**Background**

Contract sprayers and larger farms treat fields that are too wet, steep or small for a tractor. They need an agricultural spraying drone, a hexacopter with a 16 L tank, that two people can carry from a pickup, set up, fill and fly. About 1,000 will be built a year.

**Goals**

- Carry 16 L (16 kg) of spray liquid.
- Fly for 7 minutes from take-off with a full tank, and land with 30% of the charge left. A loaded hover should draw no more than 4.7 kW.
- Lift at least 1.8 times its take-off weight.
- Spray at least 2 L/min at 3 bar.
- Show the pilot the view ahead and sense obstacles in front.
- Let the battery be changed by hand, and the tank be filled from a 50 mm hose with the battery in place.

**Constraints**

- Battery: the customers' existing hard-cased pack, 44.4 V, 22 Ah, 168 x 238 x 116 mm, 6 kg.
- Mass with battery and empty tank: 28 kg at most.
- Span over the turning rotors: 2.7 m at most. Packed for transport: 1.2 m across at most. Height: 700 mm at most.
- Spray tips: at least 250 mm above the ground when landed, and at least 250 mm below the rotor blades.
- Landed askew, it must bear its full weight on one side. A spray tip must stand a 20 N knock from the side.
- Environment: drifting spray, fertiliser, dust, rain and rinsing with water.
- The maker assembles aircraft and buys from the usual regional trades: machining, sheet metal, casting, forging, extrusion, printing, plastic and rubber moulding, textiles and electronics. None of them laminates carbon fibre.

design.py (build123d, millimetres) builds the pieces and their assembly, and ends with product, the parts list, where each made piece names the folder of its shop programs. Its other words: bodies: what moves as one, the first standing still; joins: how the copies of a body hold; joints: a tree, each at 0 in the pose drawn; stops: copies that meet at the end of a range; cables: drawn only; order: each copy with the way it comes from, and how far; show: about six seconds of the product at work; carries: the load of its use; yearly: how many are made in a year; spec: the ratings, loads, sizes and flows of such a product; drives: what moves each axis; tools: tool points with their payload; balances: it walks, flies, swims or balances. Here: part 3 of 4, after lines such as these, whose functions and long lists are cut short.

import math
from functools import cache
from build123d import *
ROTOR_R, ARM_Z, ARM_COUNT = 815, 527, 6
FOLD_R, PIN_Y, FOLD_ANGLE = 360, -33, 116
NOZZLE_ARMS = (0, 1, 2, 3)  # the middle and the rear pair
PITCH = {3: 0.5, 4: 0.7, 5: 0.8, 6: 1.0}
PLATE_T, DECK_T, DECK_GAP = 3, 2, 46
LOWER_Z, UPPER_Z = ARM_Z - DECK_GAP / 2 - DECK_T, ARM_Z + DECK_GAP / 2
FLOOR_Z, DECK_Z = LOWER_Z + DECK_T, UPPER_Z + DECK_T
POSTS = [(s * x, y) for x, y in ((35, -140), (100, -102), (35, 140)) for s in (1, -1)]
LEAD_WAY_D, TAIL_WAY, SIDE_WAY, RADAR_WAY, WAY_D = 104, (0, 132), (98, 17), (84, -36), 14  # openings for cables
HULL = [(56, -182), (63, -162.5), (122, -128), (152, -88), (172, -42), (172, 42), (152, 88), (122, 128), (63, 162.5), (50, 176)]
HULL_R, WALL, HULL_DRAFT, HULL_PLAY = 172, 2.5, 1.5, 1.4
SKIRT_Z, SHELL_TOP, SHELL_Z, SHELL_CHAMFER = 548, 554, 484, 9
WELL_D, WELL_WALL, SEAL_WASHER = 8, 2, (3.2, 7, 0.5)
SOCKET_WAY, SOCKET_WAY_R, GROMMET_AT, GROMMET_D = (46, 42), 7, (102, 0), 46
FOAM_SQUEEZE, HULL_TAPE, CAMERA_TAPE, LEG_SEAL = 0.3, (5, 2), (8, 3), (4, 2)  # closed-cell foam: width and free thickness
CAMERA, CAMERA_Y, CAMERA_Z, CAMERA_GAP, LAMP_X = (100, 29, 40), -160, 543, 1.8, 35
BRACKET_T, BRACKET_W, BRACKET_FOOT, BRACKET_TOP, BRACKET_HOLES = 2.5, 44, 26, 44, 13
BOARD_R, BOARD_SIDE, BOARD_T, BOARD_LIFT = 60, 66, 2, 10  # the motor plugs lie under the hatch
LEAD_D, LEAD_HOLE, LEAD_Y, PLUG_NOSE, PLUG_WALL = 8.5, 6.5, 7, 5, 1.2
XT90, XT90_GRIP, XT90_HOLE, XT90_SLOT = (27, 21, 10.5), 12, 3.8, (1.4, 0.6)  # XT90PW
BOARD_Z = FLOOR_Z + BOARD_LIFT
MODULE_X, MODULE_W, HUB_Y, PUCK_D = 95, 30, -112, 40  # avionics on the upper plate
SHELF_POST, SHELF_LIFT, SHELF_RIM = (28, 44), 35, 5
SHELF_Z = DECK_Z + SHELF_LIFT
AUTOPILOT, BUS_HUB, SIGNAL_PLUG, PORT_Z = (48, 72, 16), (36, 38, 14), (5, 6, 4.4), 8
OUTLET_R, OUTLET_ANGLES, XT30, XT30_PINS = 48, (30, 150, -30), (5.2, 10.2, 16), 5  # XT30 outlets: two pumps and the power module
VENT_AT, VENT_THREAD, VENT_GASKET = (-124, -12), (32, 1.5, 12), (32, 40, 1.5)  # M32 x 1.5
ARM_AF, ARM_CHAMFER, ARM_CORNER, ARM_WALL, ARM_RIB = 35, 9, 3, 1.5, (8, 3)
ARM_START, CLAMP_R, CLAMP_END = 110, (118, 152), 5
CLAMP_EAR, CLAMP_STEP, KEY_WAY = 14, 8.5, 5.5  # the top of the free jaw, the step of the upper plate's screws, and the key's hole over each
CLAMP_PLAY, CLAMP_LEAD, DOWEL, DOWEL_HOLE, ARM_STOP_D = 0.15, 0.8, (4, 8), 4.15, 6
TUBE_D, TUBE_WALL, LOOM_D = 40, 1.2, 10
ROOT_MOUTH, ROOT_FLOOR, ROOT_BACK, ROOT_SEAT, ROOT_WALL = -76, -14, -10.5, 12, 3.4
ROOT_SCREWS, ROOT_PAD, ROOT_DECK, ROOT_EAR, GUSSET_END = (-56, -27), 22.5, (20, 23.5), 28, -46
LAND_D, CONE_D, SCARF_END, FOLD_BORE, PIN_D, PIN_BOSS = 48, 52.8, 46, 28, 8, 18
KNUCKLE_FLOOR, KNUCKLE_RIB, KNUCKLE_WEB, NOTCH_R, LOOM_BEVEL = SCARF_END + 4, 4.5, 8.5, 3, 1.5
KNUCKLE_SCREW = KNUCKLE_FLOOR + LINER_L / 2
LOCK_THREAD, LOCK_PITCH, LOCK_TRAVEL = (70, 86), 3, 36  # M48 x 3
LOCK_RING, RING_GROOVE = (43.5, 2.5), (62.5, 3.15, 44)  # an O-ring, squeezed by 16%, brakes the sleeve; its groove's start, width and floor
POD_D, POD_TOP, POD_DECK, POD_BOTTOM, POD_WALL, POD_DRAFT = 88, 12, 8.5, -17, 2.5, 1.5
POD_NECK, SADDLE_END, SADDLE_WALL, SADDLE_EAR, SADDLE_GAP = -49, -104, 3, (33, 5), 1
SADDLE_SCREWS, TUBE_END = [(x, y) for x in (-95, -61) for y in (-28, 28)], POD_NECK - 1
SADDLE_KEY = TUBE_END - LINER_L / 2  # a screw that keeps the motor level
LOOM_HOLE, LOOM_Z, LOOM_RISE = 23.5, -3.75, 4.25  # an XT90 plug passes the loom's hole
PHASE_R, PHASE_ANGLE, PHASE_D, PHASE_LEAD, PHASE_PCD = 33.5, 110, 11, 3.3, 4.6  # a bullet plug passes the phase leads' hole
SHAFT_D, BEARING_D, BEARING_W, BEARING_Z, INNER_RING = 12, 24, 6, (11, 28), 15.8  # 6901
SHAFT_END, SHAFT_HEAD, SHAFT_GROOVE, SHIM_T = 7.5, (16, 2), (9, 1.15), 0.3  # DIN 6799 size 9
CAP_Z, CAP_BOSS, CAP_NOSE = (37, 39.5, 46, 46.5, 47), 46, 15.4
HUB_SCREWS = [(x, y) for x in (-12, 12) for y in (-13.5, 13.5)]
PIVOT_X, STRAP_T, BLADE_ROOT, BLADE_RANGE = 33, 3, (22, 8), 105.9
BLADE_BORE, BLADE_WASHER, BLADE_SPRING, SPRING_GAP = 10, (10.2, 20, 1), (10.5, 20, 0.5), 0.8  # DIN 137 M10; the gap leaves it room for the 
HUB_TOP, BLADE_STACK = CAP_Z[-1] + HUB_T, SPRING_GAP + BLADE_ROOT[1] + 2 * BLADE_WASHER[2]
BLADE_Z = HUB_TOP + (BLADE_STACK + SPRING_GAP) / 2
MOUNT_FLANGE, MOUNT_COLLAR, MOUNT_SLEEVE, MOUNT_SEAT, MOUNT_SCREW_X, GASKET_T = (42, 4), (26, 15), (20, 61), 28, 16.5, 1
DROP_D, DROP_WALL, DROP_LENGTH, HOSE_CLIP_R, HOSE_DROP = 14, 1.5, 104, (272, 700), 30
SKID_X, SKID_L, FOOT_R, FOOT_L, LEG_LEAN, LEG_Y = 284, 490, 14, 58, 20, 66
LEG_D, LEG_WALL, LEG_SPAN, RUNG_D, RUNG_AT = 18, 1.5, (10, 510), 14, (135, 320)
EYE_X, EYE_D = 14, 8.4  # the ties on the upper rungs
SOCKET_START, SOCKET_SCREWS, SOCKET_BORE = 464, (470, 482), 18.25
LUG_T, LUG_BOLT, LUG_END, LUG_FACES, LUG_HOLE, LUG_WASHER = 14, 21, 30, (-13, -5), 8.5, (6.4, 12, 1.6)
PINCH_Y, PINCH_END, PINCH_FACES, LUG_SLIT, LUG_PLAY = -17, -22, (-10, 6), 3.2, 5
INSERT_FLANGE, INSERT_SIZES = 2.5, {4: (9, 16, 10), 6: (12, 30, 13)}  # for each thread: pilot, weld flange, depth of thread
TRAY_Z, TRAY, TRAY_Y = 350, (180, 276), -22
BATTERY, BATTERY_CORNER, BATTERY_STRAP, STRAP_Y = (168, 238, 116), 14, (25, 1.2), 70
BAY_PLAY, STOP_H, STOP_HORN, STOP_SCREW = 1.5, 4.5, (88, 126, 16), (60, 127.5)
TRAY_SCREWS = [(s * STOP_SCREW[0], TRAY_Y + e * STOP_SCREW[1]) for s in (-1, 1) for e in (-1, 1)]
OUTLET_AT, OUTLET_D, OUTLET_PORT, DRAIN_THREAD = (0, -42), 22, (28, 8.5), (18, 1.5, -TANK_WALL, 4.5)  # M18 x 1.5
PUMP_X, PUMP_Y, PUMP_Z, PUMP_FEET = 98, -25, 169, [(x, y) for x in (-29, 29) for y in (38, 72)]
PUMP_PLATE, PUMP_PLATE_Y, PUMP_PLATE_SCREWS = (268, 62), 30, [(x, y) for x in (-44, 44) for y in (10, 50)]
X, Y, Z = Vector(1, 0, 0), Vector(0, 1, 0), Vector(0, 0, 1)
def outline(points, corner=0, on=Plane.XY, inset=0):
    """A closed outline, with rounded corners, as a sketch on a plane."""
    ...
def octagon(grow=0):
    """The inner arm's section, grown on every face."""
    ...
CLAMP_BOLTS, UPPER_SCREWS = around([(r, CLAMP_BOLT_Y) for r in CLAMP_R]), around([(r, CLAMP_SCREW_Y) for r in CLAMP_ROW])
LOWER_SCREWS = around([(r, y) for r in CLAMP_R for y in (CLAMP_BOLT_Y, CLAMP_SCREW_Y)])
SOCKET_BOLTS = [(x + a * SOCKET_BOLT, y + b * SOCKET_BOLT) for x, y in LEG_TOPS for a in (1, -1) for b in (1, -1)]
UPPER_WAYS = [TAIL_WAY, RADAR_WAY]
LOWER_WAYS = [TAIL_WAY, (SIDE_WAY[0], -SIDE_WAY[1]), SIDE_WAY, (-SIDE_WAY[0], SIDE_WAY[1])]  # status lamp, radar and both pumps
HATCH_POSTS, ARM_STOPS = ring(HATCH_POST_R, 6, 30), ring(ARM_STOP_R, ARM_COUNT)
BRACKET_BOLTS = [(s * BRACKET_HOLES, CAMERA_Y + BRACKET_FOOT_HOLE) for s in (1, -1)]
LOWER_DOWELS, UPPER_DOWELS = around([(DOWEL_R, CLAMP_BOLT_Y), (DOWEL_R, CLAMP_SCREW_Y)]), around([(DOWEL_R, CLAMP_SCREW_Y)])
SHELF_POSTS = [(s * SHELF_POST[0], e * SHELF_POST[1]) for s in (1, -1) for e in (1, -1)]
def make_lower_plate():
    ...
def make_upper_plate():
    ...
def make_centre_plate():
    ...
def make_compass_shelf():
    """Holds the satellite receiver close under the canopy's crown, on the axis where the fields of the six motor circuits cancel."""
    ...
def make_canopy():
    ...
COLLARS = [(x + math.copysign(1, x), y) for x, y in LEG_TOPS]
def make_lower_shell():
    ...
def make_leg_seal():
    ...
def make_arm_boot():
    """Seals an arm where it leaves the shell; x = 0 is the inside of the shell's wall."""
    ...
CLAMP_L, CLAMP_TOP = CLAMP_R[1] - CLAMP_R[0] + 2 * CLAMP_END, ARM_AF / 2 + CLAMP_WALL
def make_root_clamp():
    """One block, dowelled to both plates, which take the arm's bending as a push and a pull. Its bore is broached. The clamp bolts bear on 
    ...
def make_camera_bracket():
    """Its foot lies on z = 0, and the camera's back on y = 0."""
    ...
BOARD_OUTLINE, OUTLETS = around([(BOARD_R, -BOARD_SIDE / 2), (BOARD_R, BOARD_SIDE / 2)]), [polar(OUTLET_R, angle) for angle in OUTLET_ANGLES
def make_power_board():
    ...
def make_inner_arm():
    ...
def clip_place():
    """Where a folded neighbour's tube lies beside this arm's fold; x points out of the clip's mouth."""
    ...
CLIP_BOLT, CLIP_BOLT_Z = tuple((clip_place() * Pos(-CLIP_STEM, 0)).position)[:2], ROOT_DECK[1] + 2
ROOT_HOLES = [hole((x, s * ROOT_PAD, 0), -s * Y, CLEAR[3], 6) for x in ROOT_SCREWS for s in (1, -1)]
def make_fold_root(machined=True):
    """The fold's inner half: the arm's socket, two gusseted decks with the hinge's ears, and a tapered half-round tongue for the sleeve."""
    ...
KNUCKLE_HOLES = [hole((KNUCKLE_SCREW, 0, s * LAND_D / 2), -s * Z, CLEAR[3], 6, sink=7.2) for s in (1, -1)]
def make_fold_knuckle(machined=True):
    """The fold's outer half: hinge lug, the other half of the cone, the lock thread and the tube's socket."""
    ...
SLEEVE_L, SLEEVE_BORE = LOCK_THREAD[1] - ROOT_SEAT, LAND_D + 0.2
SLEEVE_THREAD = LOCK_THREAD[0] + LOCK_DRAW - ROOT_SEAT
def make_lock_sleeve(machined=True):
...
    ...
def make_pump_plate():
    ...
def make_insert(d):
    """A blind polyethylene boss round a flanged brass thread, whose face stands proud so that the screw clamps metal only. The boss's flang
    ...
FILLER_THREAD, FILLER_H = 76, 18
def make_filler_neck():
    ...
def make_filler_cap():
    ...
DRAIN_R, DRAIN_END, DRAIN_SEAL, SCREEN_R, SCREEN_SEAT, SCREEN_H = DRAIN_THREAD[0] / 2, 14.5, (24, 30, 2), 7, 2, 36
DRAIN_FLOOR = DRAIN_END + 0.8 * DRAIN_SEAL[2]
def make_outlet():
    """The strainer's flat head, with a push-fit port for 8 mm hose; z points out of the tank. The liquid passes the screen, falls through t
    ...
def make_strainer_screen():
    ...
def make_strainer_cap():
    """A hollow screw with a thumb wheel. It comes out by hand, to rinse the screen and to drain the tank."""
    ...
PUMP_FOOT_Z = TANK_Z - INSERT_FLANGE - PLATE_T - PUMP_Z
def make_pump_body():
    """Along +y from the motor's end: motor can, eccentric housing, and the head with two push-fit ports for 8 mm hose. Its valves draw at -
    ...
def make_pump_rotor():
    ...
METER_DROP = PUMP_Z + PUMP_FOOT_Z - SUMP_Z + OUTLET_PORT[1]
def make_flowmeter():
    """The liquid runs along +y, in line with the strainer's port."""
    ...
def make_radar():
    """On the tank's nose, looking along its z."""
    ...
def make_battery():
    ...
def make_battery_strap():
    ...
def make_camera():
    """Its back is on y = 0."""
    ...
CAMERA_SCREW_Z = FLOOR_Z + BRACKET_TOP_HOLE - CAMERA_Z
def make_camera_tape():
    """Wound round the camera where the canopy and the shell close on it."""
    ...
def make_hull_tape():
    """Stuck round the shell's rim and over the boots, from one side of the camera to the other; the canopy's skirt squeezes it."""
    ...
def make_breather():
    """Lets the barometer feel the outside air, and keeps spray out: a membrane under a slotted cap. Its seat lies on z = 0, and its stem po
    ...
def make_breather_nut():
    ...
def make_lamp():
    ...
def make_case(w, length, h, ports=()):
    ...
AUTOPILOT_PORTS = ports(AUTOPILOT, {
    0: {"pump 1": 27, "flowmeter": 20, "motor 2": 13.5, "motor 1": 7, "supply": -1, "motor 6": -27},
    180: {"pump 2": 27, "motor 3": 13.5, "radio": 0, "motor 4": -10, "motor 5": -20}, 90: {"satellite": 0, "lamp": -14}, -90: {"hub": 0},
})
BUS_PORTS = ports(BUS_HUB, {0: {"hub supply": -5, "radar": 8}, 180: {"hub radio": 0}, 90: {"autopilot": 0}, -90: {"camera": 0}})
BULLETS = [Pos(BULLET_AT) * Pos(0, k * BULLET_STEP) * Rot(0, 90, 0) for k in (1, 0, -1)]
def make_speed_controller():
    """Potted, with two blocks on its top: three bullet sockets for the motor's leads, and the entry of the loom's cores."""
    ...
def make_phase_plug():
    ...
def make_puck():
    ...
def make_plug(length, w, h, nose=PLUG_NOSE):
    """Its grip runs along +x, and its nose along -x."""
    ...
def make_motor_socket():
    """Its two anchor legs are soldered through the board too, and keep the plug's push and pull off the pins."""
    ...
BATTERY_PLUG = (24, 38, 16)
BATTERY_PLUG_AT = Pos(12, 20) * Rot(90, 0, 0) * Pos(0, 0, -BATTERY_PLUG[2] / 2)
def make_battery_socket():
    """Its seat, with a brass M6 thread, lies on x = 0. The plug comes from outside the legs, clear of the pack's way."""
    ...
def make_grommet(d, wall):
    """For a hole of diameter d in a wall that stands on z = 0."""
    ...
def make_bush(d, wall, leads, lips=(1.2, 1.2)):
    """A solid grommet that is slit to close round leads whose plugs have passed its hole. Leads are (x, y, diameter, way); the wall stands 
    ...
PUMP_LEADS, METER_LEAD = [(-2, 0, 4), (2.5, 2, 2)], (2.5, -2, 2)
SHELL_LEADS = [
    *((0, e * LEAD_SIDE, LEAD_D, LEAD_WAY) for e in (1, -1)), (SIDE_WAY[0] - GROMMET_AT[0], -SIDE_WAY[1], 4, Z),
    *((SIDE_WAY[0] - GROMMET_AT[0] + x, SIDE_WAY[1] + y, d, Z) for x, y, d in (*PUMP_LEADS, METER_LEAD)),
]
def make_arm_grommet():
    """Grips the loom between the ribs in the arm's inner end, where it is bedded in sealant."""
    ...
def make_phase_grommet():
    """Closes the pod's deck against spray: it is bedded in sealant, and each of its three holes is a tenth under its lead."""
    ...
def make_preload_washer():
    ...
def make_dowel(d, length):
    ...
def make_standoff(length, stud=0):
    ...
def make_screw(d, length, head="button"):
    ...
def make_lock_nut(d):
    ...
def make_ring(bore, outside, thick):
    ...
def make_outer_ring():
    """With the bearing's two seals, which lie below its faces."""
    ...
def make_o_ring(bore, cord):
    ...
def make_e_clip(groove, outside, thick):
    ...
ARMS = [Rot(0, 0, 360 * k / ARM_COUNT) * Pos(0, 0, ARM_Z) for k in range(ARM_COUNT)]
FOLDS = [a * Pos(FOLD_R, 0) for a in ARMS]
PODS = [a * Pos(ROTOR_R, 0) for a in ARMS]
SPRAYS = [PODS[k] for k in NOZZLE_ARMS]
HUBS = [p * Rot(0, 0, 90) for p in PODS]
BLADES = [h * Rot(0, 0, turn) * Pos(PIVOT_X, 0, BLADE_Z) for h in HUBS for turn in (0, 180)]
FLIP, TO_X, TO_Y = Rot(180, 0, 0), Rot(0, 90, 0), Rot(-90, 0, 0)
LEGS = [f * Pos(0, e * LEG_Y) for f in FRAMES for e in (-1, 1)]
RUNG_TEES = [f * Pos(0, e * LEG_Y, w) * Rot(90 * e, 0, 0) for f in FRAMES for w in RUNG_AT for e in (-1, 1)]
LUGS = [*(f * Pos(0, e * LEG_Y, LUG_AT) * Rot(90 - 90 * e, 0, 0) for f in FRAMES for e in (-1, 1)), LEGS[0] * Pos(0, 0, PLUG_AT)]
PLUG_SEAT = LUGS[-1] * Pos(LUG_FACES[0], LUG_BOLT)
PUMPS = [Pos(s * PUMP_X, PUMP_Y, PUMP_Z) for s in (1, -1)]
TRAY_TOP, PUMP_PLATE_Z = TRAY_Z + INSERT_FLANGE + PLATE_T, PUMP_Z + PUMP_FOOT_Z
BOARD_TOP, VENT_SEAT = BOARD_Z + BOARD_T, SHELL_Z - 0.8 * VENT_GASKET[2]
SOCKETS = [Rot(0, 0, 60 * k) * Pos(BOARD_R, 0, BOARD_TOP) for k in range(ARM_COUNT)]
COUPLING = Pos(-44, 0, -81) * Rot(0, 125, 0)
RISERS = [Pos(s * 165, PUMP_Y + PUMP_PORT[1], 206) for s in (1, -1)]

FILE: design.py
HOSE_TEES = [Pos(0, PUMP_PLATE_Y + 48, PUMP_PLATE_Z - METER_DROP) * Rot(-90, 0, 0), *(Pos(s * 156, 66, 470) * Rot(0, 0, s * 120) for s in (1, -1))]
SIGNAL_PORTS = {**{name: Pos(0, 0, DECK_Z) * place for name, place in AUTOPILOT_PORTS.items()}, **{name: Pos(0, HUB_Y, DECK_Z) * place for name, place in BUS_PORTS.items()}}
# Ties on the upper rungs, with z along the eye's axis: each side's hose and pump leads, then the flowmeter's lead
RUNG_TIES = [FRAMES[s] * Pos(EYE_X, (-1) ** s * y, RUNG_AT[1]) for s, y in ((0, 24), (0, 36), (1, 24), (1, 36), (0, 8))]

if __name__ == "__main__":
    m3x6, m3x8, m3x10, m3x12 = (make_screw(3, n) for n in (6, 8, 10, 12))
    m4x8, m4x10, m4x12, m4x16 = (make_screw(4, n) for n in (8, 10, 12, 16))
    tray_screw, clamp_bolt, clip_bolt = (make_screw(4, n, "cap") for n in (12, 25, 55))
    m5x12, m6x20, sunk, stop_screw = make_screw(5, 12), make_screw(6, 20), make_screw(3, 10, "sunk"), make_screw(4, 16, "sunk")
    root_clamp, boot, inner_arm, fold_root, knuckle = make_root_clamp(), make_arm_boot(), make_inner_arm(), make_fold_root(), make_fold_knuckle()
    sleeve, pin, stow_clip, outer_arm = make_lock_sleeve(), make_hinge_pin(), make_stow_clip(), make_outer_arm()
    pod, pod_clamp, pod_cover, carrier, spacer = make_pod(), make_pod_clamp(), make_pod_cover(), make_stator_carrier(), make_bearing_spacer()
    rotor_cap, shaft, hub, strap, stator, magnet_ring = make_rotor_cap(), make_rotor_shaft(), make_propeller_hub(), make_hub_strap(), make_stator(), make_magnet_ring()
    blade_ccw, blade_cw, controller = make_blade(1), make_blade(-1), make_speed_controller()
    inner_ring, outer_ring = make_ring(SHAFT_D, INNER_RING, BEARING_W), make_outer_ring()
    shaft_clip, pin_clip, pin_washer, blade_washer = make_e_clip(9, 18.5, 1.1), make_e_clip(7, 14, 0.9), make_ring(*PIN_WASHER), make_ring(*BLADE_WASHER)
    mount, gasket, drop_tube, nozzle, nozzle_cap, tip = make_nozzle_mount(), make_nozzle_gasket(), make_drop_tube(), make_nozzle_body(), make_nozzle_cap(), make_nozzle_tip()
    hose_clip, arm_hose_clip, coupling, branch_tee = make_hose_clip(round_section), make_hose_clip(lambda g: outline(octagon(g), ARM_CORNER + g)), make_coupling(6), make_hose_tee(6)
    riser_coupling, liner, shim, lock_ring, rung_tie = make_coupling(8), make_tube_liner(), make_ring(SHAFT_D, 18, SHIM_T), make_o_ring(*LOCK_RING), make_rung_tie()
    arm_grommet, plate_grommet, phase_grommet = make_arm_grommet(), make_grommet(WAY_D, DECK_T), make_phase_grommet()
    loom_grommet, leg_seal, seal_washer = make_bush(LOOM_HOLE + 1.2, 3, [(-LOOM_RISE, 0, LOOM_D, Z)], (0.8, 0)), make_leg_seal(), make_ring(*SEAL_WASHER)
    dowel, arm_stop, battery_stop, tank_washer = make_dowel(*DOWEL), make_ring(3, ARM_STOP_D, BOARD_LIFT), make_battery_stop(), make_ring(*LUG_WASHER)
    preload_washer, blade_spring, battery_strap = make_preload_washer(), make_ring(*BLADE_SPRING), make_battery_strap()
    leg, skid, rung, skid_tee, rung_tee, skid_cap, leg_socket, leg_clamp = make_leg(), make_skid(), make_rung(), make_skid_tee(), make_rung_tee(), make_skid_cap(), make_leg_socket(), make_leg_clamp()
    insert4, insert6, pump_body, pump_rotor, lamp = make_insert(4), make_insert(6), make_pump_body(), make_pump_rotor(), make_lamp()
    post, board_post, hatch_post, nut3, nut4 = make_standoff(DECK_GAP), make_standoff(BOARD_LIFT), make_standoff(DECK_GAP - BOARD_LIFT - BOARD_T, 6), make_lock_nut(3), make_lock_nut(4)
    motor_socket, motor_plug, outlet_plug = make_motor_socket(), make_plug(XT90_GRIP, *XT90[1:]), make_plug(*XT30, 0)
    signal_plug, phase_plug, shelf_post = make_plug(*SIGNAL_PLUG), make_phase_plug(), make_standoff(SHELF_LIFT)
    assembly = Compound(children=[
        Pos(0, 0, LOWER_Z) * make_lower_plate(),  # Lower plate-1
        Pos(0, 0, UPPER_Z) * make_upper_plate(),  # Upper plate-1
        Pos(0, 0, UPPER_Z) * make_centre_plate(),  # Centre plate-1
        Pos(0, 0, 0) * make_canopy(),  # Canopy-1
        Pos(0, 0, 0) * make_lower_shell(),  # Lower shell-1
        Pos(*GROMMET_AT, SHELL_Z) * make_bush(GROMMET_D, WALL, SHELL_LEADS),  # Shell grommet-1
        Pos(*LOWER_WAYS[-1], SHELL_Z) * make_bush(WAY_D, WALL, [(-x, y, d, Z) for x, y, d in PUMP_LEADS]),  # Pump grommet-1
        Pos(*VENT_AT, VENT_SEAT) * make_breather(),  # Breather-1
        Pos(*VENT_AT, (VENT_SEAT + SHELL_Z - VENT_GASKET[2]) / 2) * make_ring(*VENT_GASKET),  # Breather gasket-1
        Pos(*VENT_AT, SHELL_Z + WALL) * make_breather_nut(),  # Breather nut-1
        *[Pos(*at, LOWER_Z - LEG_SEAL[1]) * leg_seal for at in COLLARS],  # Leg seal
        Pos(0, 0, 0) * make_hull_tape(),  # Hull tape-1
        *[Pos(*at, z) * plate_grommet for z, ways in ((LOWER_Z, LOWER_WAYS), (UPPER_Z, UPPER_WAYS)) for at in ways],  # Plate grommet
        *[Pos(*at, FLOOR_Z) * post for at in POSTS],  # Post
        *[Pos(*at, DECK_Z + WELL_WALL) * seal_washer for at in POSTS],  # Sealing washer
        *[Pos(*at, DECK_Z + WELL_WALL + SEAL_WASHER[2]) * m3x10 for at in POSTS],  # Canopy screw
        *[Pos(*at, LOWER_Z - WELL_WALL) * FLIP * m3x10 for at in POSTS],  # Shell screw
        *[Pos(*at, FLOOR_Z) * board_post for at in HATCH_POSTS],  # Board post
        *[Pos(*at, LOWER_Z) * FLIP * m3x6 for at in HATCH_POSTS],  # Board screw
        *[Pos(*at, BOARD_TOP) * hatch_post for at in HATCH_POSTS],  # Hatch post
        *[Pos(*at, DECK_Z) * m3x10 for at in HATCH_POSTS],  # Hatch screw
        Pos(0, 0, BOARD_Z) * make_power_board(),  # Power board-1
        *[at * motor_socket for at in SOCKETS],  # Motor socket
        *[at * motor_plug for at in SOCKETS],  # Motor plug
        *[Pos(*at, BOARD_TOP) * Rot(0, 0, angle + 90) * Pos(-XT30[0] / 2, 0) * outlet_plug for at, angle in zip(OUTLETS, OUTLET_ANGLES)],  # Outlet plug
        Pos(0, 0, DECK_Z) * make_case(*AUTOPILOT, AUTOPILOT_PORTS.values()),  # Flight controller-1
        Pos(MODULE_X, 0, DECK_Z) * make_case(MODULE_W, 38, 13),  # Power module-1
        Pos(-MODULE_X, 0, DECK_Z) * make_case(MODULE_W, 38, 16),  # Radio receiver-1
        Pos(0, HUB_Y, DECK_Z) * make_case(*BUS_HUB, BUS_PORTS.values()),  # Bus hub-1
        *[at * signal_plug for at in SIGNAL_PORTS.values()],  # Signal plug
        *[Pos(*at, DECK_Z) * shelf_post for at in SHELF_POSTS],  # Shelf post
        *[Pos(*at, UPPER_Z) * FLIP * m3x6 for at in SHELF_POSTS],  # Shelf post screw
        Pos(0, 0, SHELF_Z) * make_compass_shelf(),  # Compass shelf-1
        *[Pos(*at, SHELF_Z + DECK_T) * m3x6 for at in SHELF_POSTS],  # Shelf screw
        Pos(0, 0, SHELF_Z + DECK_T) * make_puck(),  # Satellite receiver-1
        Pos(*TAIL_WAY, SHELL_Z) * FLIP * make_case(30, 24, 8),  # Status lamp-1
        Pos(0, CAMERA_Y, FLOOR_Z) * make_camera_bracket(),  # Camera bracket-1
        Pos(0, CAMERA_Y, CAMERA_Z) * make_camera(),  # Camera-1
        Pos(0, HULL[0][1] - 1, CAMERA_Z) * make_camera_tape(),  # Camera tape-1

        *[Pos(e * LAMP_X, CAMERA_Y - CAMERA[1] + 3, CAMERA_Z) * Rot(90, 0, 0) * lamp for e in (1, -1)],  # Lamp
        *[Pos(x, CAMERA_Y + BRACKET_T, CAMERA_Z + CAMERA_SCREW_Z) * TO_Y * m3x6 for x, _ in BRACKET_BOLTS],  # Camera screw
        *[Pos(*at, FLOOR_Z + BRACKET_T) * m3x10 for at in BRACKET_BOLTS],  # Bracket screw
        *[Pos(*at, LOWER_Z) * FLIP * nut3 for at in BRACKET_BOLTS],  # Bracket nut
        *[a * Pos(CLAMP_R[0] - CLAMP_END, 0) * Plane.YZ.location * root_clamp for a in ARMS],  # Root clamp
        *[Pos(*at, z) * dowel for z, places in ((LOWER_Z, LOWER_DOWELS), (DECK_Z - DOWEL[1], UPPER_DOWELS)) for at in places],  # Clamp dowel
        *[Pos(*at, FLOOR_Z) * arm_stop for at in ARM_STOPS],  # Arm stop
        *[Pos(*at, LOWER_Z) * FLIP * m3x6 for at in ARM_STOPS],  # Arm stop screw
        *[Pos(*at, ARM_Z + CLAMP_EAR) * clamp_bolt for at in CLAMP_BOLTS],  # Clamp bolt
        *[Pos(*at, DECK_Z) * m4x8 for at in UPPER_SCREWS],  # Upper plate screw
        *[Pos(*at, LOWER_Z) * FLIP * m4x8 for at in LOWER_SCREWS],  # Lower plate screw
        *[a * Pos(CLAMP_R[0], 0, CLAMP_TOP) * m3x6 for a in ARMS],  # Retaining screw
        *[a * Pos(ARM_START, 0) * inner_arm for a in ARMS],  # Inner arm
        *[a * Pos(ARM_START, 0) * TO_X * arm_grommet for a in ARMS],  # Arm grommet
        *[a * Pos(HULL_R - 2 * WALL - HULL_PLAY - 0.6, 0) * boot for a in ARMS],  # Arm boot
        *[f * fold_root for f in FOLDS],  # Fold root
        *[f * Plane(h["at"], z_dir=-h["way"]).location * m3x8 for f in FOLDS for h in ROOT_HOLES],  # Root screw
        *[f * Pos(0, PIN_Y, ROOT_EAR) * pin for f in FOLDS],  # Hinge pin
        *[f * Pos(0, PIN_Y, ROOT_EAR - PIN_GRIP) * pin_washer for f in FOLDS],  # Pin washer
        *[f * Pos(0, PIN_Y, ROOT_EAR - PIN_GRIP - 0.9) * Rot(0, 0, 90) * pin_clip for f in FOLDS],  # Pin clip
        *[f * clip_place() * Rot(90, 0, 0) * stow_clip for f in FOLDS],  # Stow clip
        *[f * Pos(*CLIP_BOLT, CLIP_BOLT_Z) * clip_bolt for f in FOLDS],  # Clip bolt
        *[f * Pos(*CLIP_BOLT, -ROOT_DECK[1]) * FLIP * nut4 for f in FOLDS],  # Clip nut
        *[f * knuckle for f in FOLDS],  # Fold knuckle
        *[f * Plane(h["at"] + 0.24 * h["way"], z_dir=-h["way"]).location * sunk for f in FOLDS for h in KNUCKLE_HOLES],  # Tube screw
        *[f * Pos(RING_GROOVE[0] + RING_GROOVE[1] / 2, 0) * TO_X * lock_ring for f in FOLDS],  # Lock O-ring
        *[f * Pos(ROOT_SEAT, 0) * TO_X * sleeve for f in FOLDS],  # Lock sleeve
        *[f * Pos(KNUCKLE_FLOOR, 0) * outer_arm for f in FOLDS],  # Outer arm
        *[a * at * liner for a in ARMS for at in (Pos(FOLD_R + KNUCKLE_SCREW, 0) * Rot(0, 0, 180), Pos(ROTOR_R + SADDLE_KEY, 0))],  # Tube liner
        *[p * pod for p in PODS],  # Pod
        *[p * Pos(POD_NECK, 0, LOOM_Z) * TO_X * loom_grommet for p in PODS],  # Loom grommet
        *[p * Pos(*PHASE_AT, POD_DECK) * phase_grommet for p in PODS],  # Phase grommet
        *[p * pod_clamp for p in PODS],  # Pod clamp
        *[p * Pos(*at, SADDLE_EAR[1]) * m4x12 for p in PODS for at in SADDLE_SCREWS],  # Pod screw
        *[p * Pos(SADDLE_KEY, 0, -SADDLE_R) * FLIP * m3x8 for p in PODS],  # Key screw
        *[p * pod_cover for p in PODS],  # Pod cover
        *[p * Pos(*at, COVER_Z) * FLIP * m3x12 for p in PODS for at in COVER_SCREWS],  # Cover screw
        *[p * Pos(0, 0, POD_BOTTOM) * controller for p in PODS],  # Speed controller
        *[p * at * phase_plug for p in PODS for at in BULLETS],  # Phase plug
        *[p * carrier for p in PODS],  # Stator carrier
        *[p * Pos(*at, POD_DECK) * FLIP * m4x10 for p in PODS for at in CARRIER_SCREWS],  # Motor screw
        *[p * stator for p in PODS],  # Stator
        *[p * Pos(0, 0, z) * outer_ring for p in PODS for z in BEARING_Z],  # Bearing outer ring
        *[p * Pos(0, 0, z) * inner_ring for p in PODS for z in BEARING_Z],  # Bearing inner ring
        *[p * Pos(0, 0, BEARING_Z[0] + BEARING_W) * spacer for p in PODS],  # Bearing spacer
        *[p * shaft for p in PODS],  # Rotor shaft
        *[p * Pos(0, 0, CARRIER_BORE_TOP) * preload_washer for p in PODS],  # Preload washer
        *[p * Pos(0, 0, SHIM_Z) * shim for p in PODS],  # Shaft shim
        *[p * Pos(0, 0, SHIM_Z - 1.1) * shaft_clip for p in PODS],  # Shaft clip
        *[p * magnet_ring for p in PODS],  # Magnet ring
        *[h * rotor_cap for h in HUBS],  # Rotor cap
        *[h * Pos(0, 0, CAP_Z[-1]) * hub for h in HUBS],  # Propeller hub
        *[h * Pos(*at, HUB_TOP) * m4x16 for h in HUBS for at in HUB_SCREWS],  # Hub screw
        *[h * Pos(0, 0, HUB_TOP + BLADE_STACK) * strap for h in HUBS],  # Hub strap
        *[b * Pos(0, 0, HUB_TOP + BLADE_STACK + STRAP_T - BLADE_Z) * m5x12 for b in BLADES],  # Blade bolt
        *[b * Pos(0, 0, HUB_TOP - BLADE_Z) * blade_spring for b in BLADES],  # Blade spring
        *[b * Pos(0, 0, z) * blade_washer for b in BLADES for z in (-BLADE_ROOT[1] / 2 - BLADE_WASHER[2], BLADE_ROOT[1] / 2)],  # Blade washer
        *[b * blade_ccw for i, b in enumerate(BLADES) if i // 2 % 2 == 0],  # Anticlockwise blade
        *[b * blade_cw for i, b in enumerate(BLADES) if i // 2 % 2 == 1],  # Clockwise blade
        *[p * Pos(0, 0, (MOUNT_Z + COVER_Z - GASKET_T) / 2) * gasket for p in SPRAYS],  # Nozzle gasket
        *[p * Pos(0, 0, MOUNT_Z) * mount for p in SPRAYS],  # Nozzle mount
        *[p * Pos(*at, MOUNT_Z - MOUNT_FLANGE[1]) * FLIP * m3x10 for p in SPRAYS for at in MOUNT_SCREWS],  # Nozzle screw
        *[p * Pos(0, 0, DROP_END) * drop_tube for p in SPRAYS],  # Drop tube
        *[p * Pos(0, 0, DROP_END) * nozzle for p in SPRAYS],  # Nozzle body
        *[p * Pos(0, 0, DROP_END - 50) * tip for p in SPRAYS],  # Nozzle tip
        *[p * Pos(0, 0, DROP_END - 40) * nozzle_cap for p in SPRAYS],  # Nozzle cap
        *[p * COUPLING * coupling for p in SPRAYS],  # Hose coupling
        *[at * riser_coupling for at in RISERS],  # Riser coupling
        HOSE_TEES[0] * make_hose_tee(8),  # Suction tee-1
        *[at * branch_tee for at in HOSE_TEES[1:]],  # Branch tee
        *[at * rung_tie for at in RUNG_TIES],  # Rung tie
        *[ARMS[k] * Pos(HOSE_CLIP_R[0], 0) * arm_hose_clip for k in NOZZLE_ARMS],  # Inner hose clip
        *[ARMS[k] * Pos(HOSE_CLIP_R[1], 0) * hose_clip for k in NOZZLE_ARMS],  # Outer hose clip
        *[f * Pos(0, -SKID_L / 2) * TO_Y * skid for f in FRAMES],  # Skid
        *[f * Pos(0, e * SKID_L / 2) * Rot(-90 * e, 0, 0) * skid_cap for f in FRAMES for e in (-1, 1)],  # Skid cap
        *[at * skid_tee for at in LEGS],  # Skid tee
        *[at * Pos(TEE_SEAT, y, z) * TO_X * m3x8 for at in LEGS for y, z in SKID_TEE_SCREWS],  # Skid screw
        *[at * Pos(0, 0, LEG_SPAN[0]) * leg for at in LEGS],  # Leg
        *[at * rung_tee for at in RUNG_TEES],  # Rung tee
        *[at * Pos(TEE_SEAT - (LEG_D - RUNG_D) / 2 * (z > 0), y, z) * TO_X * m3x8 for at in RUNG_TEES for y, z in RUNG_TEE_SCREWS],  # Rung screw
        *[f * Pos(0, -RUNG_LENGTH / 2, w) * TO_Y * rung for f in FRAMES for w in RUNG_AT],  # Rung
        *[at * Pos(0, 0, SOCKET_START) * leg_socket for at in LEGS],  # Leg socket
        *[at * Pos(socket_pad(w - SOCKET_START) + 0.02, 0, w) * TO_X * m3x8 for at in LEGS for w in SOCKET_SCREWS],  # Leg screw
        *[Pos(*at, FLOOR_Z) * m4x8 for at in SOCKET_BOLTS],  # Socket screw
        *[at * Pos(0, 0, -LUG_T / 2) * leg_clamp for at in LUGS],  # Leg clamp
        *[at * Pos(PINCH_FACES[1], PINCH_Y) * TO_X * m4x16 for at in LUGS],  # Pinch screw
        *[at * Pos(LUG_FACES[1], LUG_BOLT) * TO_X * tank_washer for at in LUGS],  # Tank washer
        *[at * Pos(LUG_FACES[1] + LUG_WASHER[2], LUG_BOLT) * TO_X * m6x20 for at in LUGS],  # Tank screw
        Pos(0, 0, 0) * make_tank(),  # Tank-1
        *[at * insert6 for at in SIDE_INSERTS],  # Large insert
        *[at * insert4 for at in TRAY_INSERTS + PUMP_INSERTS + RADAR_INSERTS],  # Small insert
        FILLER * make_filler_neck(),  # Filler neck-1
        FILLER * Pos(0, 0, FILLER_H) * make_ring(66, FILLER_THREAD + 0.2, 2),  # Filler gasket-1
        FILLER * make_filler_cap(),  # Filler cap-1
        OUTLET * make_outlet(),  # Outlet strainer-1
        OUTLET * make_strainer_screen(),  # Strainer screen-1
        OUTLET * Pos(0, 0, (DRAIN_END + DRAIN_FLOOR - DRAIN_SEAL[2]) / 2) * make_ring(*DRAIN_SEAL),  # Strainer gasket-1
        OUTLET * make_strainer_cap(),  # Strainer cap-1
        Pos(0, TRAY_Y, TRAY_TOP - PLATE_T) * make_battery_tray(),  # Battery tray-1
        *[Pos(0, TRAY_Y, TRAY_TOP) * Rot(0, 0, turn) * battery_stop for turn in (180, 0)],  # Battery stop
        *[Pos(*at, TRAY_TOP + STOP_H - 0.22) * stop_screw for at in TRAY_SCREWS],  # Stop screw
        *[at * Pos(0, 0, INSERT_FLANGE + PLATE_T) * tray_screw for at in PUMP_INSERTS],  # Plate screw
        Pos(0, TRAY_Y, TRAY_TOP) * make_battery(),  # Battery-1
        *[Pos(0, TRAY_Y + e * STRAP_Y, TRAY_TOP - PLATE_T) * battery_strap for e in (-1, 1)],  # Battery strap
        PLUG_SEAT * make_battery_socket(),  # Battery socket-1
        PLUG_SEAT * BATTERY_PLUG_AT * make_plug(*BATTERY_PLUG),  # Battery plug-1
        Pos(0, PUMP_PLATE_Y, PUMP_PLATE_Z) * make_pump_plate(),  # Pump plate-1
        *[at * pump_body for at in PUMPS],  # Pump
        *[at * pump_rotor for at in PUMPS],  # Pump rotor
        *[at * Pos(x, y, PUMP_FOOT_Z + PLATE_T) * m3x8 for at in PUMPS for x, y in PUMP_FEET],  # Pump screw
        Pos(0, PUMP_PLATE_Y, PUMP_PLATE_Z) * make_flowmeter(),  # Flowmeter-1
        NOSE * Pos(0, 0, INSERT_FLANGE) * make_radar(),  # Radar-1
        *[at * Pos(0, 0, INSERT_FLANGE + 4) * m4x12 for at in RADAR_INSERTS],  # Radar screw
    ])


# ======================================================================== Product

SIX, FOUR, TWO = range(ARM_COUNT), range(4), range(2)
ROTOR_PARTS = {"Bearing inner ring": 2, "Rotor shaft": 1, "Preload washer": 1, "Shaft shim": 1, "Shaft clip": 1, "Magnet ring": 1, "Rotor cap": 1, "Propeller hub": 1, "Hub screw": 4, "Hub strap": 1, "Blade bolt": 2, "Blade spring": 2, "Blade washer": 4}
ARM_PARTS = {"Fold knuckle": 1, "Tube screw": 2, "Outer arm": 1, "Tube liner": 2, "Pod": 1, "Pod clamp": 1, "Pod screw": 4, "Key screw": 1, "Pod cover": 1, "Cover screw": 4, "Speed controller": 1, "Stator carrier": 1,
             "Motor screw": 4, "Stator": 1, "Bearing outer ring": 2, "Bearing spacer": 1, "Lock O-ring": 1, "Loom grommet": 1, "Phase grommet": 1, "Phase plug": 3}
NOZZLE_PARTS = {"Nozzle gasket": 1, "Nozzle mount": 1, "Nozzle screw": 2, "Drop tube": 1, "Nozzle body": 1, "Nozzle tip": 1, "Nozzle cap": 1, "Hose coupling": 1, "Outer hose clip": 1}
BLACK, ANODISED, PAINTED, LAMINATE, RUBBER = "#1c1c1e plastic", "#202022 anodised", "#202022 paint", "#242426 plastic", "black rubber"
PUMP_UNIT, NOZZLE_UNIT = "diaphragm pump with brushless motor 44 V 60 W, 5 L/min, 3.5 bar", "spray nozzle with anti-drip valve, quarter-turn cap and 110 degree flat-fan tip"
MOTOR_UNIT, FILLER_UNIT = "frameless outrunner motor 8120, 100 rpm/V, 44 V 1200 W", "vented tank lid 76 with spin-weld neck"
STRAINER_UNIT = "spin-weld tank outlet with 50 mesh strainer, screw cap and port for 8 mm hose"


def of(piece, k=0, count=1):
    """The names of the k-th set of copies of a piece."""
    return [f"{piece}-{k * count + i + 1}" for i in range(count)]


def one(piece, k=0):
    return f"{piece}-{k + 1}"


def parts(table, k):
    return [name for piece, count in table.items() for name in of(piece, k, count)]


def blade(i):
    return one(("Anticlockwise blade", "Clockwise blade")[i // 2 % 2], i // 4 * 2 + i % 2)


def at(place, *point):
    return (place * Pos(*point)).position


def way(place, *direction):
    return at(place, *direction) - place.position


def made(material, finish, **more):
    return {"material": material, "finish": finish, **more}


def unit(name, grams, finish=BLACK, **more):
    return {"bought": name, "grams": grams, "finish": finish, **more}


def standard(size, name):
    """Screws, nuts and washers are of stainless A2-70, and most of them blackened. Every screw without a lock nut has a patch of medium threadlocker."""
    finish = "stainless steel" if name in ("Root screw", "Hub screw") else "blackened steel"
    return {"bought": size, **({"material": "stainless steel 304", "finish": finish} if size.startswith("ISO") else {})}


def thread(d, start, end, male=False, pitch=None):
    return {"male": male, "d": d, "pitch": pitch or PITCH[d], "from": start, "to": end}


def standoff(length, stud=0, form="hex"):
    below = thread(3, (0, 0, 0), (0, 0, -stud), True) if stud else thread(3, (0, 0, 0), (0, 0, min(9, length / 2)))
    return unit(f"aluminium {form} standoff M3 x {length}" + ", male-female" * bool(stud), round(length / 16, 1), "aluminium", material="aluminium 6061-T6",
                threads=[below, thread(3, (0, 0, length), (0, 0, length - min(9, length / 2)))])


ALUMINIUM, PROFILE = "aluminium 6061-T6", "aluminium 6063-T6"
NYLON = "PA6-GF30"
SHEET, HARD_ALLOY = "phenolic laminate", "aluminium 7075-T6"
MADE = {
    "Lower plate": made(HARD_ALLOY, ANODISED), "Upper plate": made(HARD_ALLOY, ANODISED), "Centre plate": made(SHEET, LAMINATE), "Compass shelf": made(SHEET, LAMINATE),
    "Battery tray": made(SHEET, LAMINATE), "Pump plate": made(SHEET, LAMINATE), "Outer arm": made(ALUMINIUM, ANODISED),
    "Canopy": made("ASA", "#e0121a plastic"), "Lower shell": made("ASA", BLACK), "Tank": made("HDPE", "#d6d6d4 plastic"), "Power board": made("FR4", "black plastic"),
    "Arm boot": made("rubber EPDM", RUBBER), "Skid cap": made("rubber EPDM", RUBBER), "Nozzle gasket": made("rubber EPDM", RUBBER), "Leg seal": made("foam", RUBBER),
    "Stow clip": made("TPU", BLACK),  # 60 Shore D
    "Root clamp": made(ALUMINIUM, ANODISED), "Leg clamp": made(ALUMINIUM, ANODISED), "Camera bracket": made("aluminium 5052-H32", ANODISED),
    "Inner arm": made(ALUMINIUM, ANODISED), "Pod clamp": made(PROFILE, ANODISED), "Leg socket": made("aluminium A380", PAINTED),
    "Leg": made(ALUMINIUM, ANODISED), "Skid": made(ALUMINIUM, ANODISED), "Rung": made(ALUMINIUM, ANODISED), "Drop tube": made(ALUMINIUM, ANODISED),
    "Fold root": made(NYLON, BLACK), "Skid tee": made(NYLON, BLACK), "Rung tee": made(NYLON, BLACK), "Nozzle mount": made(NYLON, BLACK), "Battery stop": made(NYLON, BLACK),
    "Fold knuckle": made(NYLON, BLACK, threads=[thread(LAND_D, (LOCK_THREAD[0], 0, 0), (LOCK_THREAD[1], 0, 0), True, LOCK_PITCH)]),
    "Lock sleeve": made(NYLON, BLACK, threads=[thread(LAND_D, (0, 0, SLEEVE_THREAD), (0, 0, SLEEVE_L), False, LOCK_PITCH)]),
    "Hinge pin": made("stainless steel 304", "stainless steel"), "Rotor shaft": made("stainless steel 420", "stainless steel"),
    "Pod": made("aluminium A380", PAINTED), "Pod cover": made("aluminium A380", PAINTED),
    "Tube liner": made(ALUMINIUM, "aluminium"), "Stator carrier": made(ALUMINIUM, "aluminium"), "Bearing spacer": made(ALUMINIUM, "aluminium"), "Rotor cap": made(ALUMINIUM, ANODISED),
    "Propeller hub": made(HARD_ALLOY, ANODISED), "Hub strap": made(ALUMINIUM, ANODISED),
}
STANDARD = {
    "ISO7380 M3x6": ["Board screw", "Camera screw", "Retaining screw", "Arm stop screw", "Shelf screw", "Shelf post screw"], "ISO7380 M3x8": ["Pump screw", "Root screw", "Key screw", "Skid screw", "Rung screw", "Leg screw"],
    "ISO7380 M3x10": ["Canopy screw", "Shell screw", "Hatch screw", "Bracket screw", "Nozzle screw"], "ISO7380 M3x12": ["Cover screw"],
    "ISO7380 M4x8": ["Upper plate screw", "Lower plate screw", "Socket screw"], "ISO7380 M4x10": ["Motor screw"], "ISO7380 M4x12": ["Pod screw", "Radar screw"], "ISO7380 M4x16": ["Hub screw", "Pinch screw"],
    "ISO7380 M5x12": ["Blade bolt"], "ISO7380 M6x20": ["Tank screw"], "ISO10642 M3x10": ["Tube screw"], "ISO10642 M4x16": ["Stop screw"],
    "ISO7089 M6": ["Tank washer"], "NYLON M3": ["Sealing washer"], "DIN137 M10": ["Blade spring"], "ISO2338 4x8": ["Clamp dowel"],
    "ISO4762 M4x12": ["Plate screw"], "ISO4762 M4x25": ["Clamp bolt"], "ISO4762 M4x55": ["Clip bolt"],
    "ISO10511 M3": ["Bracket nut"], "ISO10511 M4": ["Clip nut"], "ISO7089 M8": ["Pin washer"], "DIN6799 7": ["Pin clip"], "DIN6799 9": ["Shaft clip"], "ORING 43.5x2.5": ["Lock O-ring"],
    "BEARING 6901": ["Bearing outer ring", "Bearing inner ring"],  # sealed on both sides
}
UNITS = {
    "Stator": unit(MOTOR_UNIT, 320, "copper"), "Magnet ring": unit(MOTOR_UNIT, 125, PAINTED, material="steel"),
    "Speed controller": unit("potted field-oriented speed controller 12S 80 A, with current telemetry", 75), "Phase plug": unit("4 mm bullet plug 80 A with sealing boot", 1.5),
    "Signal plug": unit("keyed locking signal plug, 1.25 mm pitch", 0.3, "white plastic"),
    "Anticlockwise blade": unit("folding propeller blade 30 x 11 inch, anticlockwise, carbon-filled nylon", 70, "#2a2a2c plastic", material=NYLON),
    "Clockwise blade": unit("folding propeller blade 30 x 11 inch, clockwise, carbon-filled nylon", 70, "#2a2a2c plastic", material=NYLON),
    "Battery": unit("hard-cased lithium battery pack 12S 44.4 V 22 Ah with protection board, fuse and thermistor", 6000, "#8d9296 plastic"),
    "Battery strap": unit("hook-and-loop strap 25 mm", 20, "black fabric", material="fabric"),
    "Battery socket": unit("anti-spark socket for 6 AWG, 180 A and 300 A for 10 s, in a seat", 40, threads=[thread(6, (0, 0, 0), (-12, 0, 0))]),
    "Battery plug": unit("anti-spark plug for 6 AWG, 180 A and 300 A for 10 s", 30, "#d8b820 plastic"),
    "Motor socket": unit("XT90PW-F board socket, 45 A and 90 A for 30 s", 9, "#e8c020 plastic"), "Motor plug": unit("XT90 plug, 45 A and 90 A for 30 s", 8, "#e8c020 plastic"), "Outlet plug": unit("XT30 plug and socket 15 A", 3, "#e8c020 plastic"),
    "Flight controller": unit("flight controller with inertial unit and barometer, 5 V 3 W", 87), "Power module": unit("power module 12S to 12 V and 5 V, 40 W, with fuse", 40),
    "Radio receiver": unit("2.4 GHz radio and video link 12 V 4 W", 40), "Bus hub": unit("CAN hub with 12 V outlets", 30), "Satellite receiver": unit("GNSS receiver with compass, 5 V 0.5 W", 35),
    "Status lamp": unit("status lamp module 5 V 1 W", 12, "white plastic"), "Lamp": unit("nose camera with two lamps, 12 V 6 W", 2, "white plastic"),
    "Camera": unit("nose camera with two lamps, 12 V 6 W", 70, "#303032 plastic", threads=[thread(3, (x, 0, CAMERA_SCREW_Z), (x, -6, CAMERA_SCREW_Z)) for x, _ in BRACKET_BOLTS]),
    "Radar": unit("24 GHz obstacle radar 12 V 2 W", 95), "Flowmeter": unit("pulse flowmeter 0.2 to 6 L/min, 5 V", 30),
    "Pump": unit(PUMP_UNIT, 290, threads=[thread(3, (x, y, PUMP_FOOT_Z), (x, y, PUMP_FOOT_Z - 6)) for x, y in PUMP_FEET]), "Pump rotor": unit(PUMP_UNIT, 100, "steel"),
    "Nozzle body": unit(NOZZLE_UNIT, 26), "Nozzle cap": unit(NOZZLE_UNIT, 6, "#e2d41c plastic"), "Nozzle tip": unit(NOZZLE_UNIT, 2, "#e2d41c plastic"),
    "Hose coupling": unit("push-fit coupling for 6 mm hose", 5), "Riser coupling": unit("push-fit coupling for 8 mm hose", 6),
    "Suction tee": unit("push-fit tee for 8 mm hose", 10), "Branch tee": unit("push-fit reducing tee, 8 mm hose to two of 6 mm", 9),
    **{name: unit("cable tie with hose eye", 1, material="PA6") for name in ("Inner hose clip", "Outer hose clip", "Rung tie")},
    "Plate grommet": unit(f"open grommet for a {WAY_D} mm hole", 0.9, RUBBER, material="rubber EPDM"),
    **{f"{place} grommet": unit(f"slit sealing grommet for a {d} mm hole", round(d * d / 230, 1), RUBBER, material="rubber EPDM")
       for place, d in (("Shell", GROMMET_D), ("Pump", WAY_D), ("Arm", ARM_AF - 2 * ARM_RIB[1]), ("Loom", LOOM_HOLE), ("Phase", PHASE_D))},
    **{name: unit(f"self-adhesive closed-cell EPDM foam tape {w} x {t}", 1.5, RUBBER, material="foam") for name, (w, t) in (("Hull tape", HULL_TAPE), ("Camera tape", CAMERA_TAPE))},
    "Preload washer": unit("wave spring washer 12.2 x 15.4 x 0.25, 30 N", 0.13, "stainless steel", material="stainless spring steel 301", flexible=True),
    "Blade washer": unit("nylon washer 10.2 x 20 x 1", 0.3, material="PA6"), "Shaft shim": unit("shim ring DIN 988 12 x 18 x 0.3", 0.3, "stainless steel", material="stainless steel 304"),
    "Filler neck": unit(FILLER_UNIT, 26, "#d6d6d4 plastic", material="HDPE", threads=[thread(FILLER_THREAD, (0, 0, 5), (0, 0, FILLER_H), True, 5)]),
    "Filler cap": unit(FILLER_UNIT, 28, material="PP", threads=[thread(FILLER_THREAD, (0, 0, 5), (0, 0, FILLER_H), False, 5)]),
    # At 1 K a minute the hull's 9 L breathe 31 mL a minute, which costs 2.3 Pa across the membrane, or 0.2 m of height
    "Breather": unit("screw-in ePTFE membrane vent M32 x 1.5, IP68, 16 L/min at 12 mbar", 16, material="PA6", threads=[thread(VENT_THREAD[0], (0, 0, 0), (0, 0, VENT_THREAD[2]), True, VENT_THREAD[1])]),
    "Breather nut": unit("nylon lock nut M32 x 1.5", 5, material="PA6", threads=[thread(VENT_THREAD[0], (0, 0, 0), (0, 0, 7), False, VENT_THREAD[1])]),
    "Breather gasket": unit("flat gasket 32 x 40 x 1.5", 0.8, RUBBER, material="rubber EPDM"),
    "Filler gasket": unit("flat gasket 66 x 76 x 2", 2, RUBBER, material="rubber EPDM"),
    "Outlet strainer": unit(STRAINER_UNIT, 9, material="HDPE", threads=[thread(DRAIN_THREAD[0], (0, 0, DRAIN_THREAD[2]), (0, 0, DRAIN_THREAD[3]), False, DRAIN_THREAD[1])]),
    "Strainer cap": unit(STRAINER_UNIT, 6, material="PP", threads=[thread(DRAIN_THREAD[0], (0, 0, DRAIN_THREAD[2]), (0, 0, DRAIN_THREAD[3]), True, DRAIN_THREAD[1])]),
    "Strainer screen": unit(STRAINER_UNIT, 3, "stainless steel", material="stainless steel 316"), "Strainer gasket": unit("flat gasket 24 x 30 x 2", 0.6, RUBBER, material="rubber EPDM"),
    **{name: unit(f"blind spin-weld tank boss with flanged brass M{d} thread", d, "#d6d6d4 plastic", material="HDPE", threads=[thread(d, (0, 0, INSERT_FLANGE), (0, 0, INSERT_FLANGE - INSERT_SIZES[d][2]))])
       for name, d in (("Large insert", 6), ("Small insert", 4))},
    "Post": standoff(DECK_GAP), "Shelf post": standoff(SHELF_LIFT), "Board post": standoff(BOARD_LIFT), "Hatch post": standoff(DECK_GAP - BOARD_LIFT - BOARD_T, 6), "Arm stop": standoff(BOARD_LIFT, form="round"),
}


def put(names, direction=None, travel=30, **more):
    return {"put": [names] if isinstance(names, str) else names, **({"from": direction, "travel": travel} if direction is not None else {}), **more}


def built(name, steps, direction=None, travel=30):
    return [{"group": name, "steps": steps}, put("@" + name, direction, travel)]


def leg_frame_steps(s):
    out, along, up = (way(FRAMES[s], *v) for v in (X, Y, Z))
    legs, tees, lugs = of("Leg", s, 2), of("Rung tee", s, 4), of("Leg clamp", s, 2)
    return [
        put(legs[0]), put(tees[0], -up, 160), put(tees[2], up, 220), put(of("Rung", s, 2), along, 40), put(tees[1::2], along, 40), put(legs[1], up, 400),
        put(of("Skid tee", s, 2), -up, 50), put(one("Skid", s), along, 340), put(one("Skid cap", 2 * s), -along, 70), put(one("Skid cap", 2 * s + 1), along, 70),
        put(lugs + ["Leg clamp-5"] * (s == 0), up, 190), put(of("Skid screw", s, 4) + of("Rung screw", s, 8) + of("Pinch screw", s, 2) + ["Pinch screw-5"] * (s == 0), out, 20),
    ]


def tank_steps():
    fore, rear = z_of(NOSE), z_of(FILLER)
    pumps = [put("Pump plate-1"), *(put([one("Pump", i), one("Pump rotor", i)], -Z) for i in TWO), put(of("Pump screw", 0, 8), Z, 12), put("Flowmeter-1", -Z), put("Suction tee-1", Y, 15)]
    return [
        put("Tank-1"), *(put(of("Large insert", s, 2), way(FRAMES[s], *X), 15) for s in TWO), *(put(of("Small insert", i, 4), d, 15) for i, d in enumerate((Z, -Z, fore))),
        put("Filler neck-1", rear, 10), put("Outlet strainer-1", -Z, 10), put("Battery tray-1", Z, 30), put(of("Battery stop", 0, 2), Z, 20), put(of("Stop screw", 0, 4), Z, 20),
        *built("pumps", pumps, -Z), put(of("Plate screw", 0, 4), -Z, 15), put("Radar-1", fore), put(of("Radar screw", 0, 4), fore, 30),
    ]


def hull_steps():
    board = [put("Power board-1"), put(of("Motor socket", 0, 6) + of("Outlet plug", 0, 3), Z, 10)]
    camera = [put(["Camera-1", *of("Lamp", 0, 2)]), put("Camera tape-1", in_place="wound"), put("Camera bracket-1", Y, 10), put(of("Camera screw", 0, 2), Y, 10)]
    shell = [put("Lower shell-1"), put("Breather gasket-1", -Z, 10), put("Breather-1", -Z, 20), put("Breather nut-1", Z, 15)]
    clamp = lambda k: [put(one("Root clamp", k)), put(of("Clamp dowel", k, 2), -Z, 8), put(one("Clamp dowel", 2 * ARM_COUNT + k), Z, 8)]
    return [
        put("Lower plate-1"), *(step for k in SIX for step in built(f"clamp {k + 1}", clamp(k), Z, 10)), put(of("Plate grommet", 0, 4) + of("Board post", 0, 6) + of("Arm stop", 0, 6), Z, 10),
        put(of("Lower plate screw", 0, 24) + of("Board screw", 0, 6) + of("Arm stop screw", 0, 6) + of("Leg seal", 0, 4), -Z, 15),
        *built("board", board, Z, 60), put(of("Hatch post", 0, 6), Z, 50), *built("camera", camera, Z, 50), put(of("Bracket screw", 0, 2), Z, 15), put(of("Bracket nut", 0, 2), -Z, 10),
        put(of("Post", 0, 6), Z, 50), *built("shell", shell, -Z, 80), put(of("Shell screw", 0, 6), -Z, 30), put(["Shell grommet-1", "Pump grommet-1"], -Z, 8), put("Status lamp-1", -Z, 10),
        put(of("Leg socket", 0, 4), -Z, 35), put(of("Socket screw", 0, 16), Z, 15),
    ]

def pod_steps(k):
    bearing = lambda i: put([one("Bearing outer ring", 2 * k + i), one("Bearing inner ring", 2 * k + i)], -Z, 30)
    rotor = [put(one("Rotor cap", k)), put(one("Rotor shaft", k), Z, 45), put(one("Magnet ring", k), -Z, 40)]
    motor = [put(one("Stator carrier", k)), bearing(1), put(one("Bearing spacer", k), -Z), bearing(0), put(one("Stator", k), Z), put(one("Preload washer", k), Z, 10), *built(f"bell {k + 1}", rotor, Z, 40),
             put(one("Shaft shim", k), -Z, 10), put(one("Shaft clip", k), way(ARMS[k], *-X), 45)]
    cover = [put(one("Pod cover", k)), put(one("Speed controller", k), Z, 10), put(of("Phase plug", k, 3), way(ARMS[k], *X), 10)]
    grommets = [put(one("Loom grommet", k), way(ARMS[k], *-X), 8), put(one("Phase grommet", k), Z, 8)]
    return [put(one("Pod", k)), *grommets, *built(f"motor {k + 1}", motor, Z), put(of("Motor screw", k, 4), -Z, 40), *built(f"cover {k + 1}", cover, -Z), put(of("Cover screw", k, 4), -Z, 15)]


def arm_steps(k):
    out, side, sprays = way(ARMS[k], *X), way(ARMS[k], *Y), k in NOZZLE_ARMS
    screws = of("Root screw", k, 4)
    lined = [put(one("Outer arm", k)), put(one("Tube liner", 2 * k), -out, 20), put(one("Tube liner", 2 * k + 1), out, 20)]
    nozzle = [put(one("Nozzle mount", k)), put(one("Nozzle gasket", k), Z, 5), put(one("Drop tube", k), -Z, 35), put([one(n, k) for n in ("Nozzle body", "Nozzle tip", "Nozzle cap")], -Z, 15)]
    return [
        put(one("Inner arm", k)), put(one("Arm grommet", k), -out, 10), *[put(one("Inner hose clip", k), in_place="tied")] * sprays, put(one("Fold root", k), out, 70), put(screws[::2], side, 10), put(screws[1::2], -side, 10),
        put(one("Stow clip", k), way(ARMS[k] * clip_place(), *X), 30), put(one("Clip nut", k), -Z, 10), put(one("Clip bolt", k), Z, 60),
        put(one("Fold knuckle", k), out, 55), put(one("Lock O-ring", k), in_place="opened"), put(one("Hinge pin", k), Z, 70), put(one("Pin washer", k), -Z, 8), put(one("Pin clip", k), -side, 15),
        *built(f"tube {k + 1}", lined, out, 50), put(one("Tube screw", 2 * k), Z, 15), put(one("Tube screw", 2 * k + 1), -Z, 15), put(one("Lock sleeve", k), out, 400),
        *[put(one("Outer hose clip", k), in_place="tied")] * sprays, *built(f"pod {k + 1}", pod_steps(k), out, 60), put(one("Pod clamp", k), -Z),
        put(one("Key screw", k), -Z, 15), put(of("Pod screw", k, 4), Z, 15),
        *([*built(f"nozzle {k + 1}", nozzle, -Z, 10), put(of("Nozzle screw", k, 2), -Z, 15)] if sprays else []),
    ]


def propeller_steps(k):
    washers = of("Blade washer", k, 4)
    return [put(one("Propeller hub", k)), put(of("Blade spring", k, 2), Z, 15), put(washers[::2], Z, 15), put([blade(2 * k), blade(2 * k + 1)], Z, 25), put(washers[1::2], Z, 5), put(one("Hub strap", k), Z, 10), put(of("Blade bolt", k, 2), Z, 20)]


# Each loom is threaded plug first from the pod to the hull, and its slit grommets are closed round it.
ORDER = [
    *built("hull", hull_steps()),
    *(step for s in TWO for step in (*built(f"leg frame {s + 1}", leg_frame_steps(s), way(FRAMES[s], *-Z), 60), put(of("Leg screw", s, 4), way(FRAMES[s], *X), 12))),
    {"group": "tank", "steps": tank_steps()}, put("@tank", path=[-30 * Z, -420 * Y]), put("Battery socket-1", -way(FRAMES[0], *X), 30),
    *(put(of(name, s, 2) + [one(name, 4)] * (s == 0), way(FRAMES[s], *X), 30) for name in ("Tank washer", "Tank screw") for s in TWO), put(of("Arm boot", 0, 6), Z, 50),
    *(step for k in SIX for step in (*built(f"arm {k + 1}", arm_steps(k), way(ARMS[k], *X), 110), put(one("Motor plug", (k + 1) % 6), path=[way(ARMS[(k + 1) % 6], PLUG_NOSE + 0.5, 0, 0), 50 * Z]))),
    put(of("Clamp bolt", 0, 12) + of("Retaining screw", 0, 6), Z, 30), put("Upper plate-1", Z), put(of("Plate grommet", 2, 2), Z, 8), put(of("Upper plate screw", 0, 24), Z, 15),
    *built("hatch", [put("Centre plate-1"), put(of("Shelf post", 0, 4), Z, 10), put(of("Shelf post screw", 0, 4), -Z, 10)], Z), put(of("Hatch screw", 0, 6), Z, 15),
    put([one(n) for n in ("Flight controller", "Power module", "Radio receiver", "Bus hub")], Z, 10),
    *(put(one("Signal plug", i), way(place, *X), 8) for i, place in enumerate(SIGNAL_PORTS.values())),
    put("Compass shelf-1", Z, 10), put(of("Shelf screw", 0, 4), Z, 10), put("Satellite receiver-1", Z, 10),
    put("Hull tape-1", in_place="wound"), put("Canopy-1", Z, 50), put(of("Sealing washer", 0, 6), Z, 45), put(of("Canopy screw", 0, 6), Z, 45),
    put(of("Branch tee", 0, 2) + of("Riser coupling", 0, 2) + of("Hose coupling", 0, 4), -Z, 10), put(of("Rung tie", 0, 5), in_place="tied"),
    *(step for k in SIX for step in (*built(f"propeller {k + 1}", propeller_steps(k), Z), put(of("Hub screw", k, 4), Z, 30))),
    put("Filler gasket-1", z_of(FILLER), 5), put("Filler cap-1", z_of(FILLER), 20),
    *built("strainer", [put("Strainer cap-1"), put("Strainer screen-1", Z, 10), put("Strainer gasket-1", Z, 60)], -Z, 60),
    put("Battery-1", path=[(STOP_H + 0.5) * Z, -300 * Y]), put(of("Battery strap", 0, 2), in_place="wound"), put("Battery plug-1", way(FRAMES[0], *X), 15),
]


def arm_joins(k):
    pairs = {
        "glue": [("Fold root", "Inner arm"), ("Fold knuckle", "Outer arm"), ("Speed controller", "Pod cover"), ("Stator", "Stator carrier"), ("Magnet ring", "Rotor cap")],
        "press": [("Arm boot", "Inner arm"), ("Arm grommet", "Inner arm"), ("Loom grommet", "Pod"), ("Hinge pin", "Fold root"), ("Rotor shaft", "Rotor cap"),
                  ("Motor plug", "Motor socket")],  # a plug holds by its sprung contacts
        "clamp": [("Root clamp", "Inner arm"), ("Fold root", "Stow clip"), ("Pod", "Outer arm"), ("Pod clamp", "Outer arm")],
        "snap": [("Shaft clip", "Rotor shaft"), ("Pin clip", "Hinge pin"), ("Phase grommet", "Pod")],
    }
    if k in NOZZLE_ARMS:
        pairs["glue"] += [("Drop tube", "Nozzle mount"), ("Nozzle body", "Drop tube")]
        pairs["tie"] = [("Inner hose clip", "Inner arm"), ("Outer hose clip", "Outer arm")]
    twos = [("Tube liner", "Outer arm", "glue"), ("Bearing outer ring", "Stator carrier", "press"), ("Bearing inner ring", "Rotor shaft", "glue")]
    return [
        *([one(a, k), one(b, k), how] for how, found in pairs.items() for a, b in found),
        *([copy, one(b, k), how] for a, b, how in twos for copy in of(a, k, 2)),
        *([copy, one("Speed controller", k), "press"] for copy in of("Phase plug", k, 3)),
        *([copy, one("Root clamp", k), "press"] for copy in [*of("Clamp dowel", k, 2), one("Clamp dowel", 2 * ARM_COUNT + k)]),
        [one("Motor socket", k), "Power board-1", "solder"],
    ]


JOINS = [
    *(join for k in SIX for join in arm_joins(k)),
    *([one("Skid cap", i), one("Skid", i // 2), "press"] for i in FOUR),
    *([one("Leg clamp", i), one("Leg", i % 4), "clamp"] for i in range(len(LUGS))),
    *([one("Rung tie", i), one("Rung", 2 * (i // 2 % 2) + 1), "tie"] for i in range(len(RUNG_TIES))),
    *([name, "Tank-1", "weld"] for name in [*of("Large insert", 0, 4), *of("Small insert", 0, 12), "Filler neck-1", "Outlet strainer-1"]),  # spin welds
    *([name, "Power board-1", "solder"] for name in of("Outlet plug", 0, 3)),
    *([one("Plate grommet", i), ("Lower plate-1", "Upper plate-1")[i // len(LOWER_WAYS)], "snap"] for i in range(len(LOWER_WAYS + UPPER_WAYS))),
    ["Shell grommet-1", "Lower shell-1", "snap"], ["Pump grommet-1", "Lower shell-1", "snap"], ["Filler gasket-1", "Filler cap-1", "press"],
    *([name, "Strainer cap-1", "press"] for name in ("Strainer screen-1", "Strainer gasket-1")),
    ["Hull tape-1", "Lower shell-1", "glue"], ["Camera tape-1", "Camera-1", "glue"], *([name, "Lower plate-1", "glue"] for name in of("Leg seal", 0, 4)),
    *([one("Signal plug", i), "Flight controller-1" if name in AUTOPILOT_PORTS else "Bus hub-1", "press"] for i, name in enumerate(SIGNAL_PORTS)),
    *([one(name), "Upper plate-1", "glue"] for name in ("Power module", "Radio receiver", "Bus hub")),  # foam tape, which peels off
    ["Flight controller-1", "Centre plate-1", "glue"], ["Satellite receiver-1", "Compass shelf-1", "glue"], ["Status lamp-1", "Lower shell-1", "glue"], ["Flowmeter-1", "Pump plate-1", "glue"],  # foam tape too
    ["Suction tee-1", "Flowmeter-1", "press"], ["Battery plug-1", "Battery socket-1", "press"],  # held by a push-fit collet and by sprung contacts
    *([strap, name, "tie"] for strap in of("Battery strap", 0, 2) for name in ("Battery-1", "Battery tray-1")),  # drawn tight and closed by hook and loop
]

UNLOCKED = 360 * LOCK_TRAVEL / LOCK_PITCH


def stowed(k):
    """An arm ready to fold: its sleeve backed off and its blades laid inward along the tube."""
    return {f"lock {k + 1}": UNLOCKED, f"blade {2 * k + 1}": 90, f"blade {2 * k + 2}": -90}


def hinge(name, on, moves, point, axis, **more):
    return {"name": name, "type": "hinge", "on": on, "moves": moves, "at": point, "axis": axis, **more}
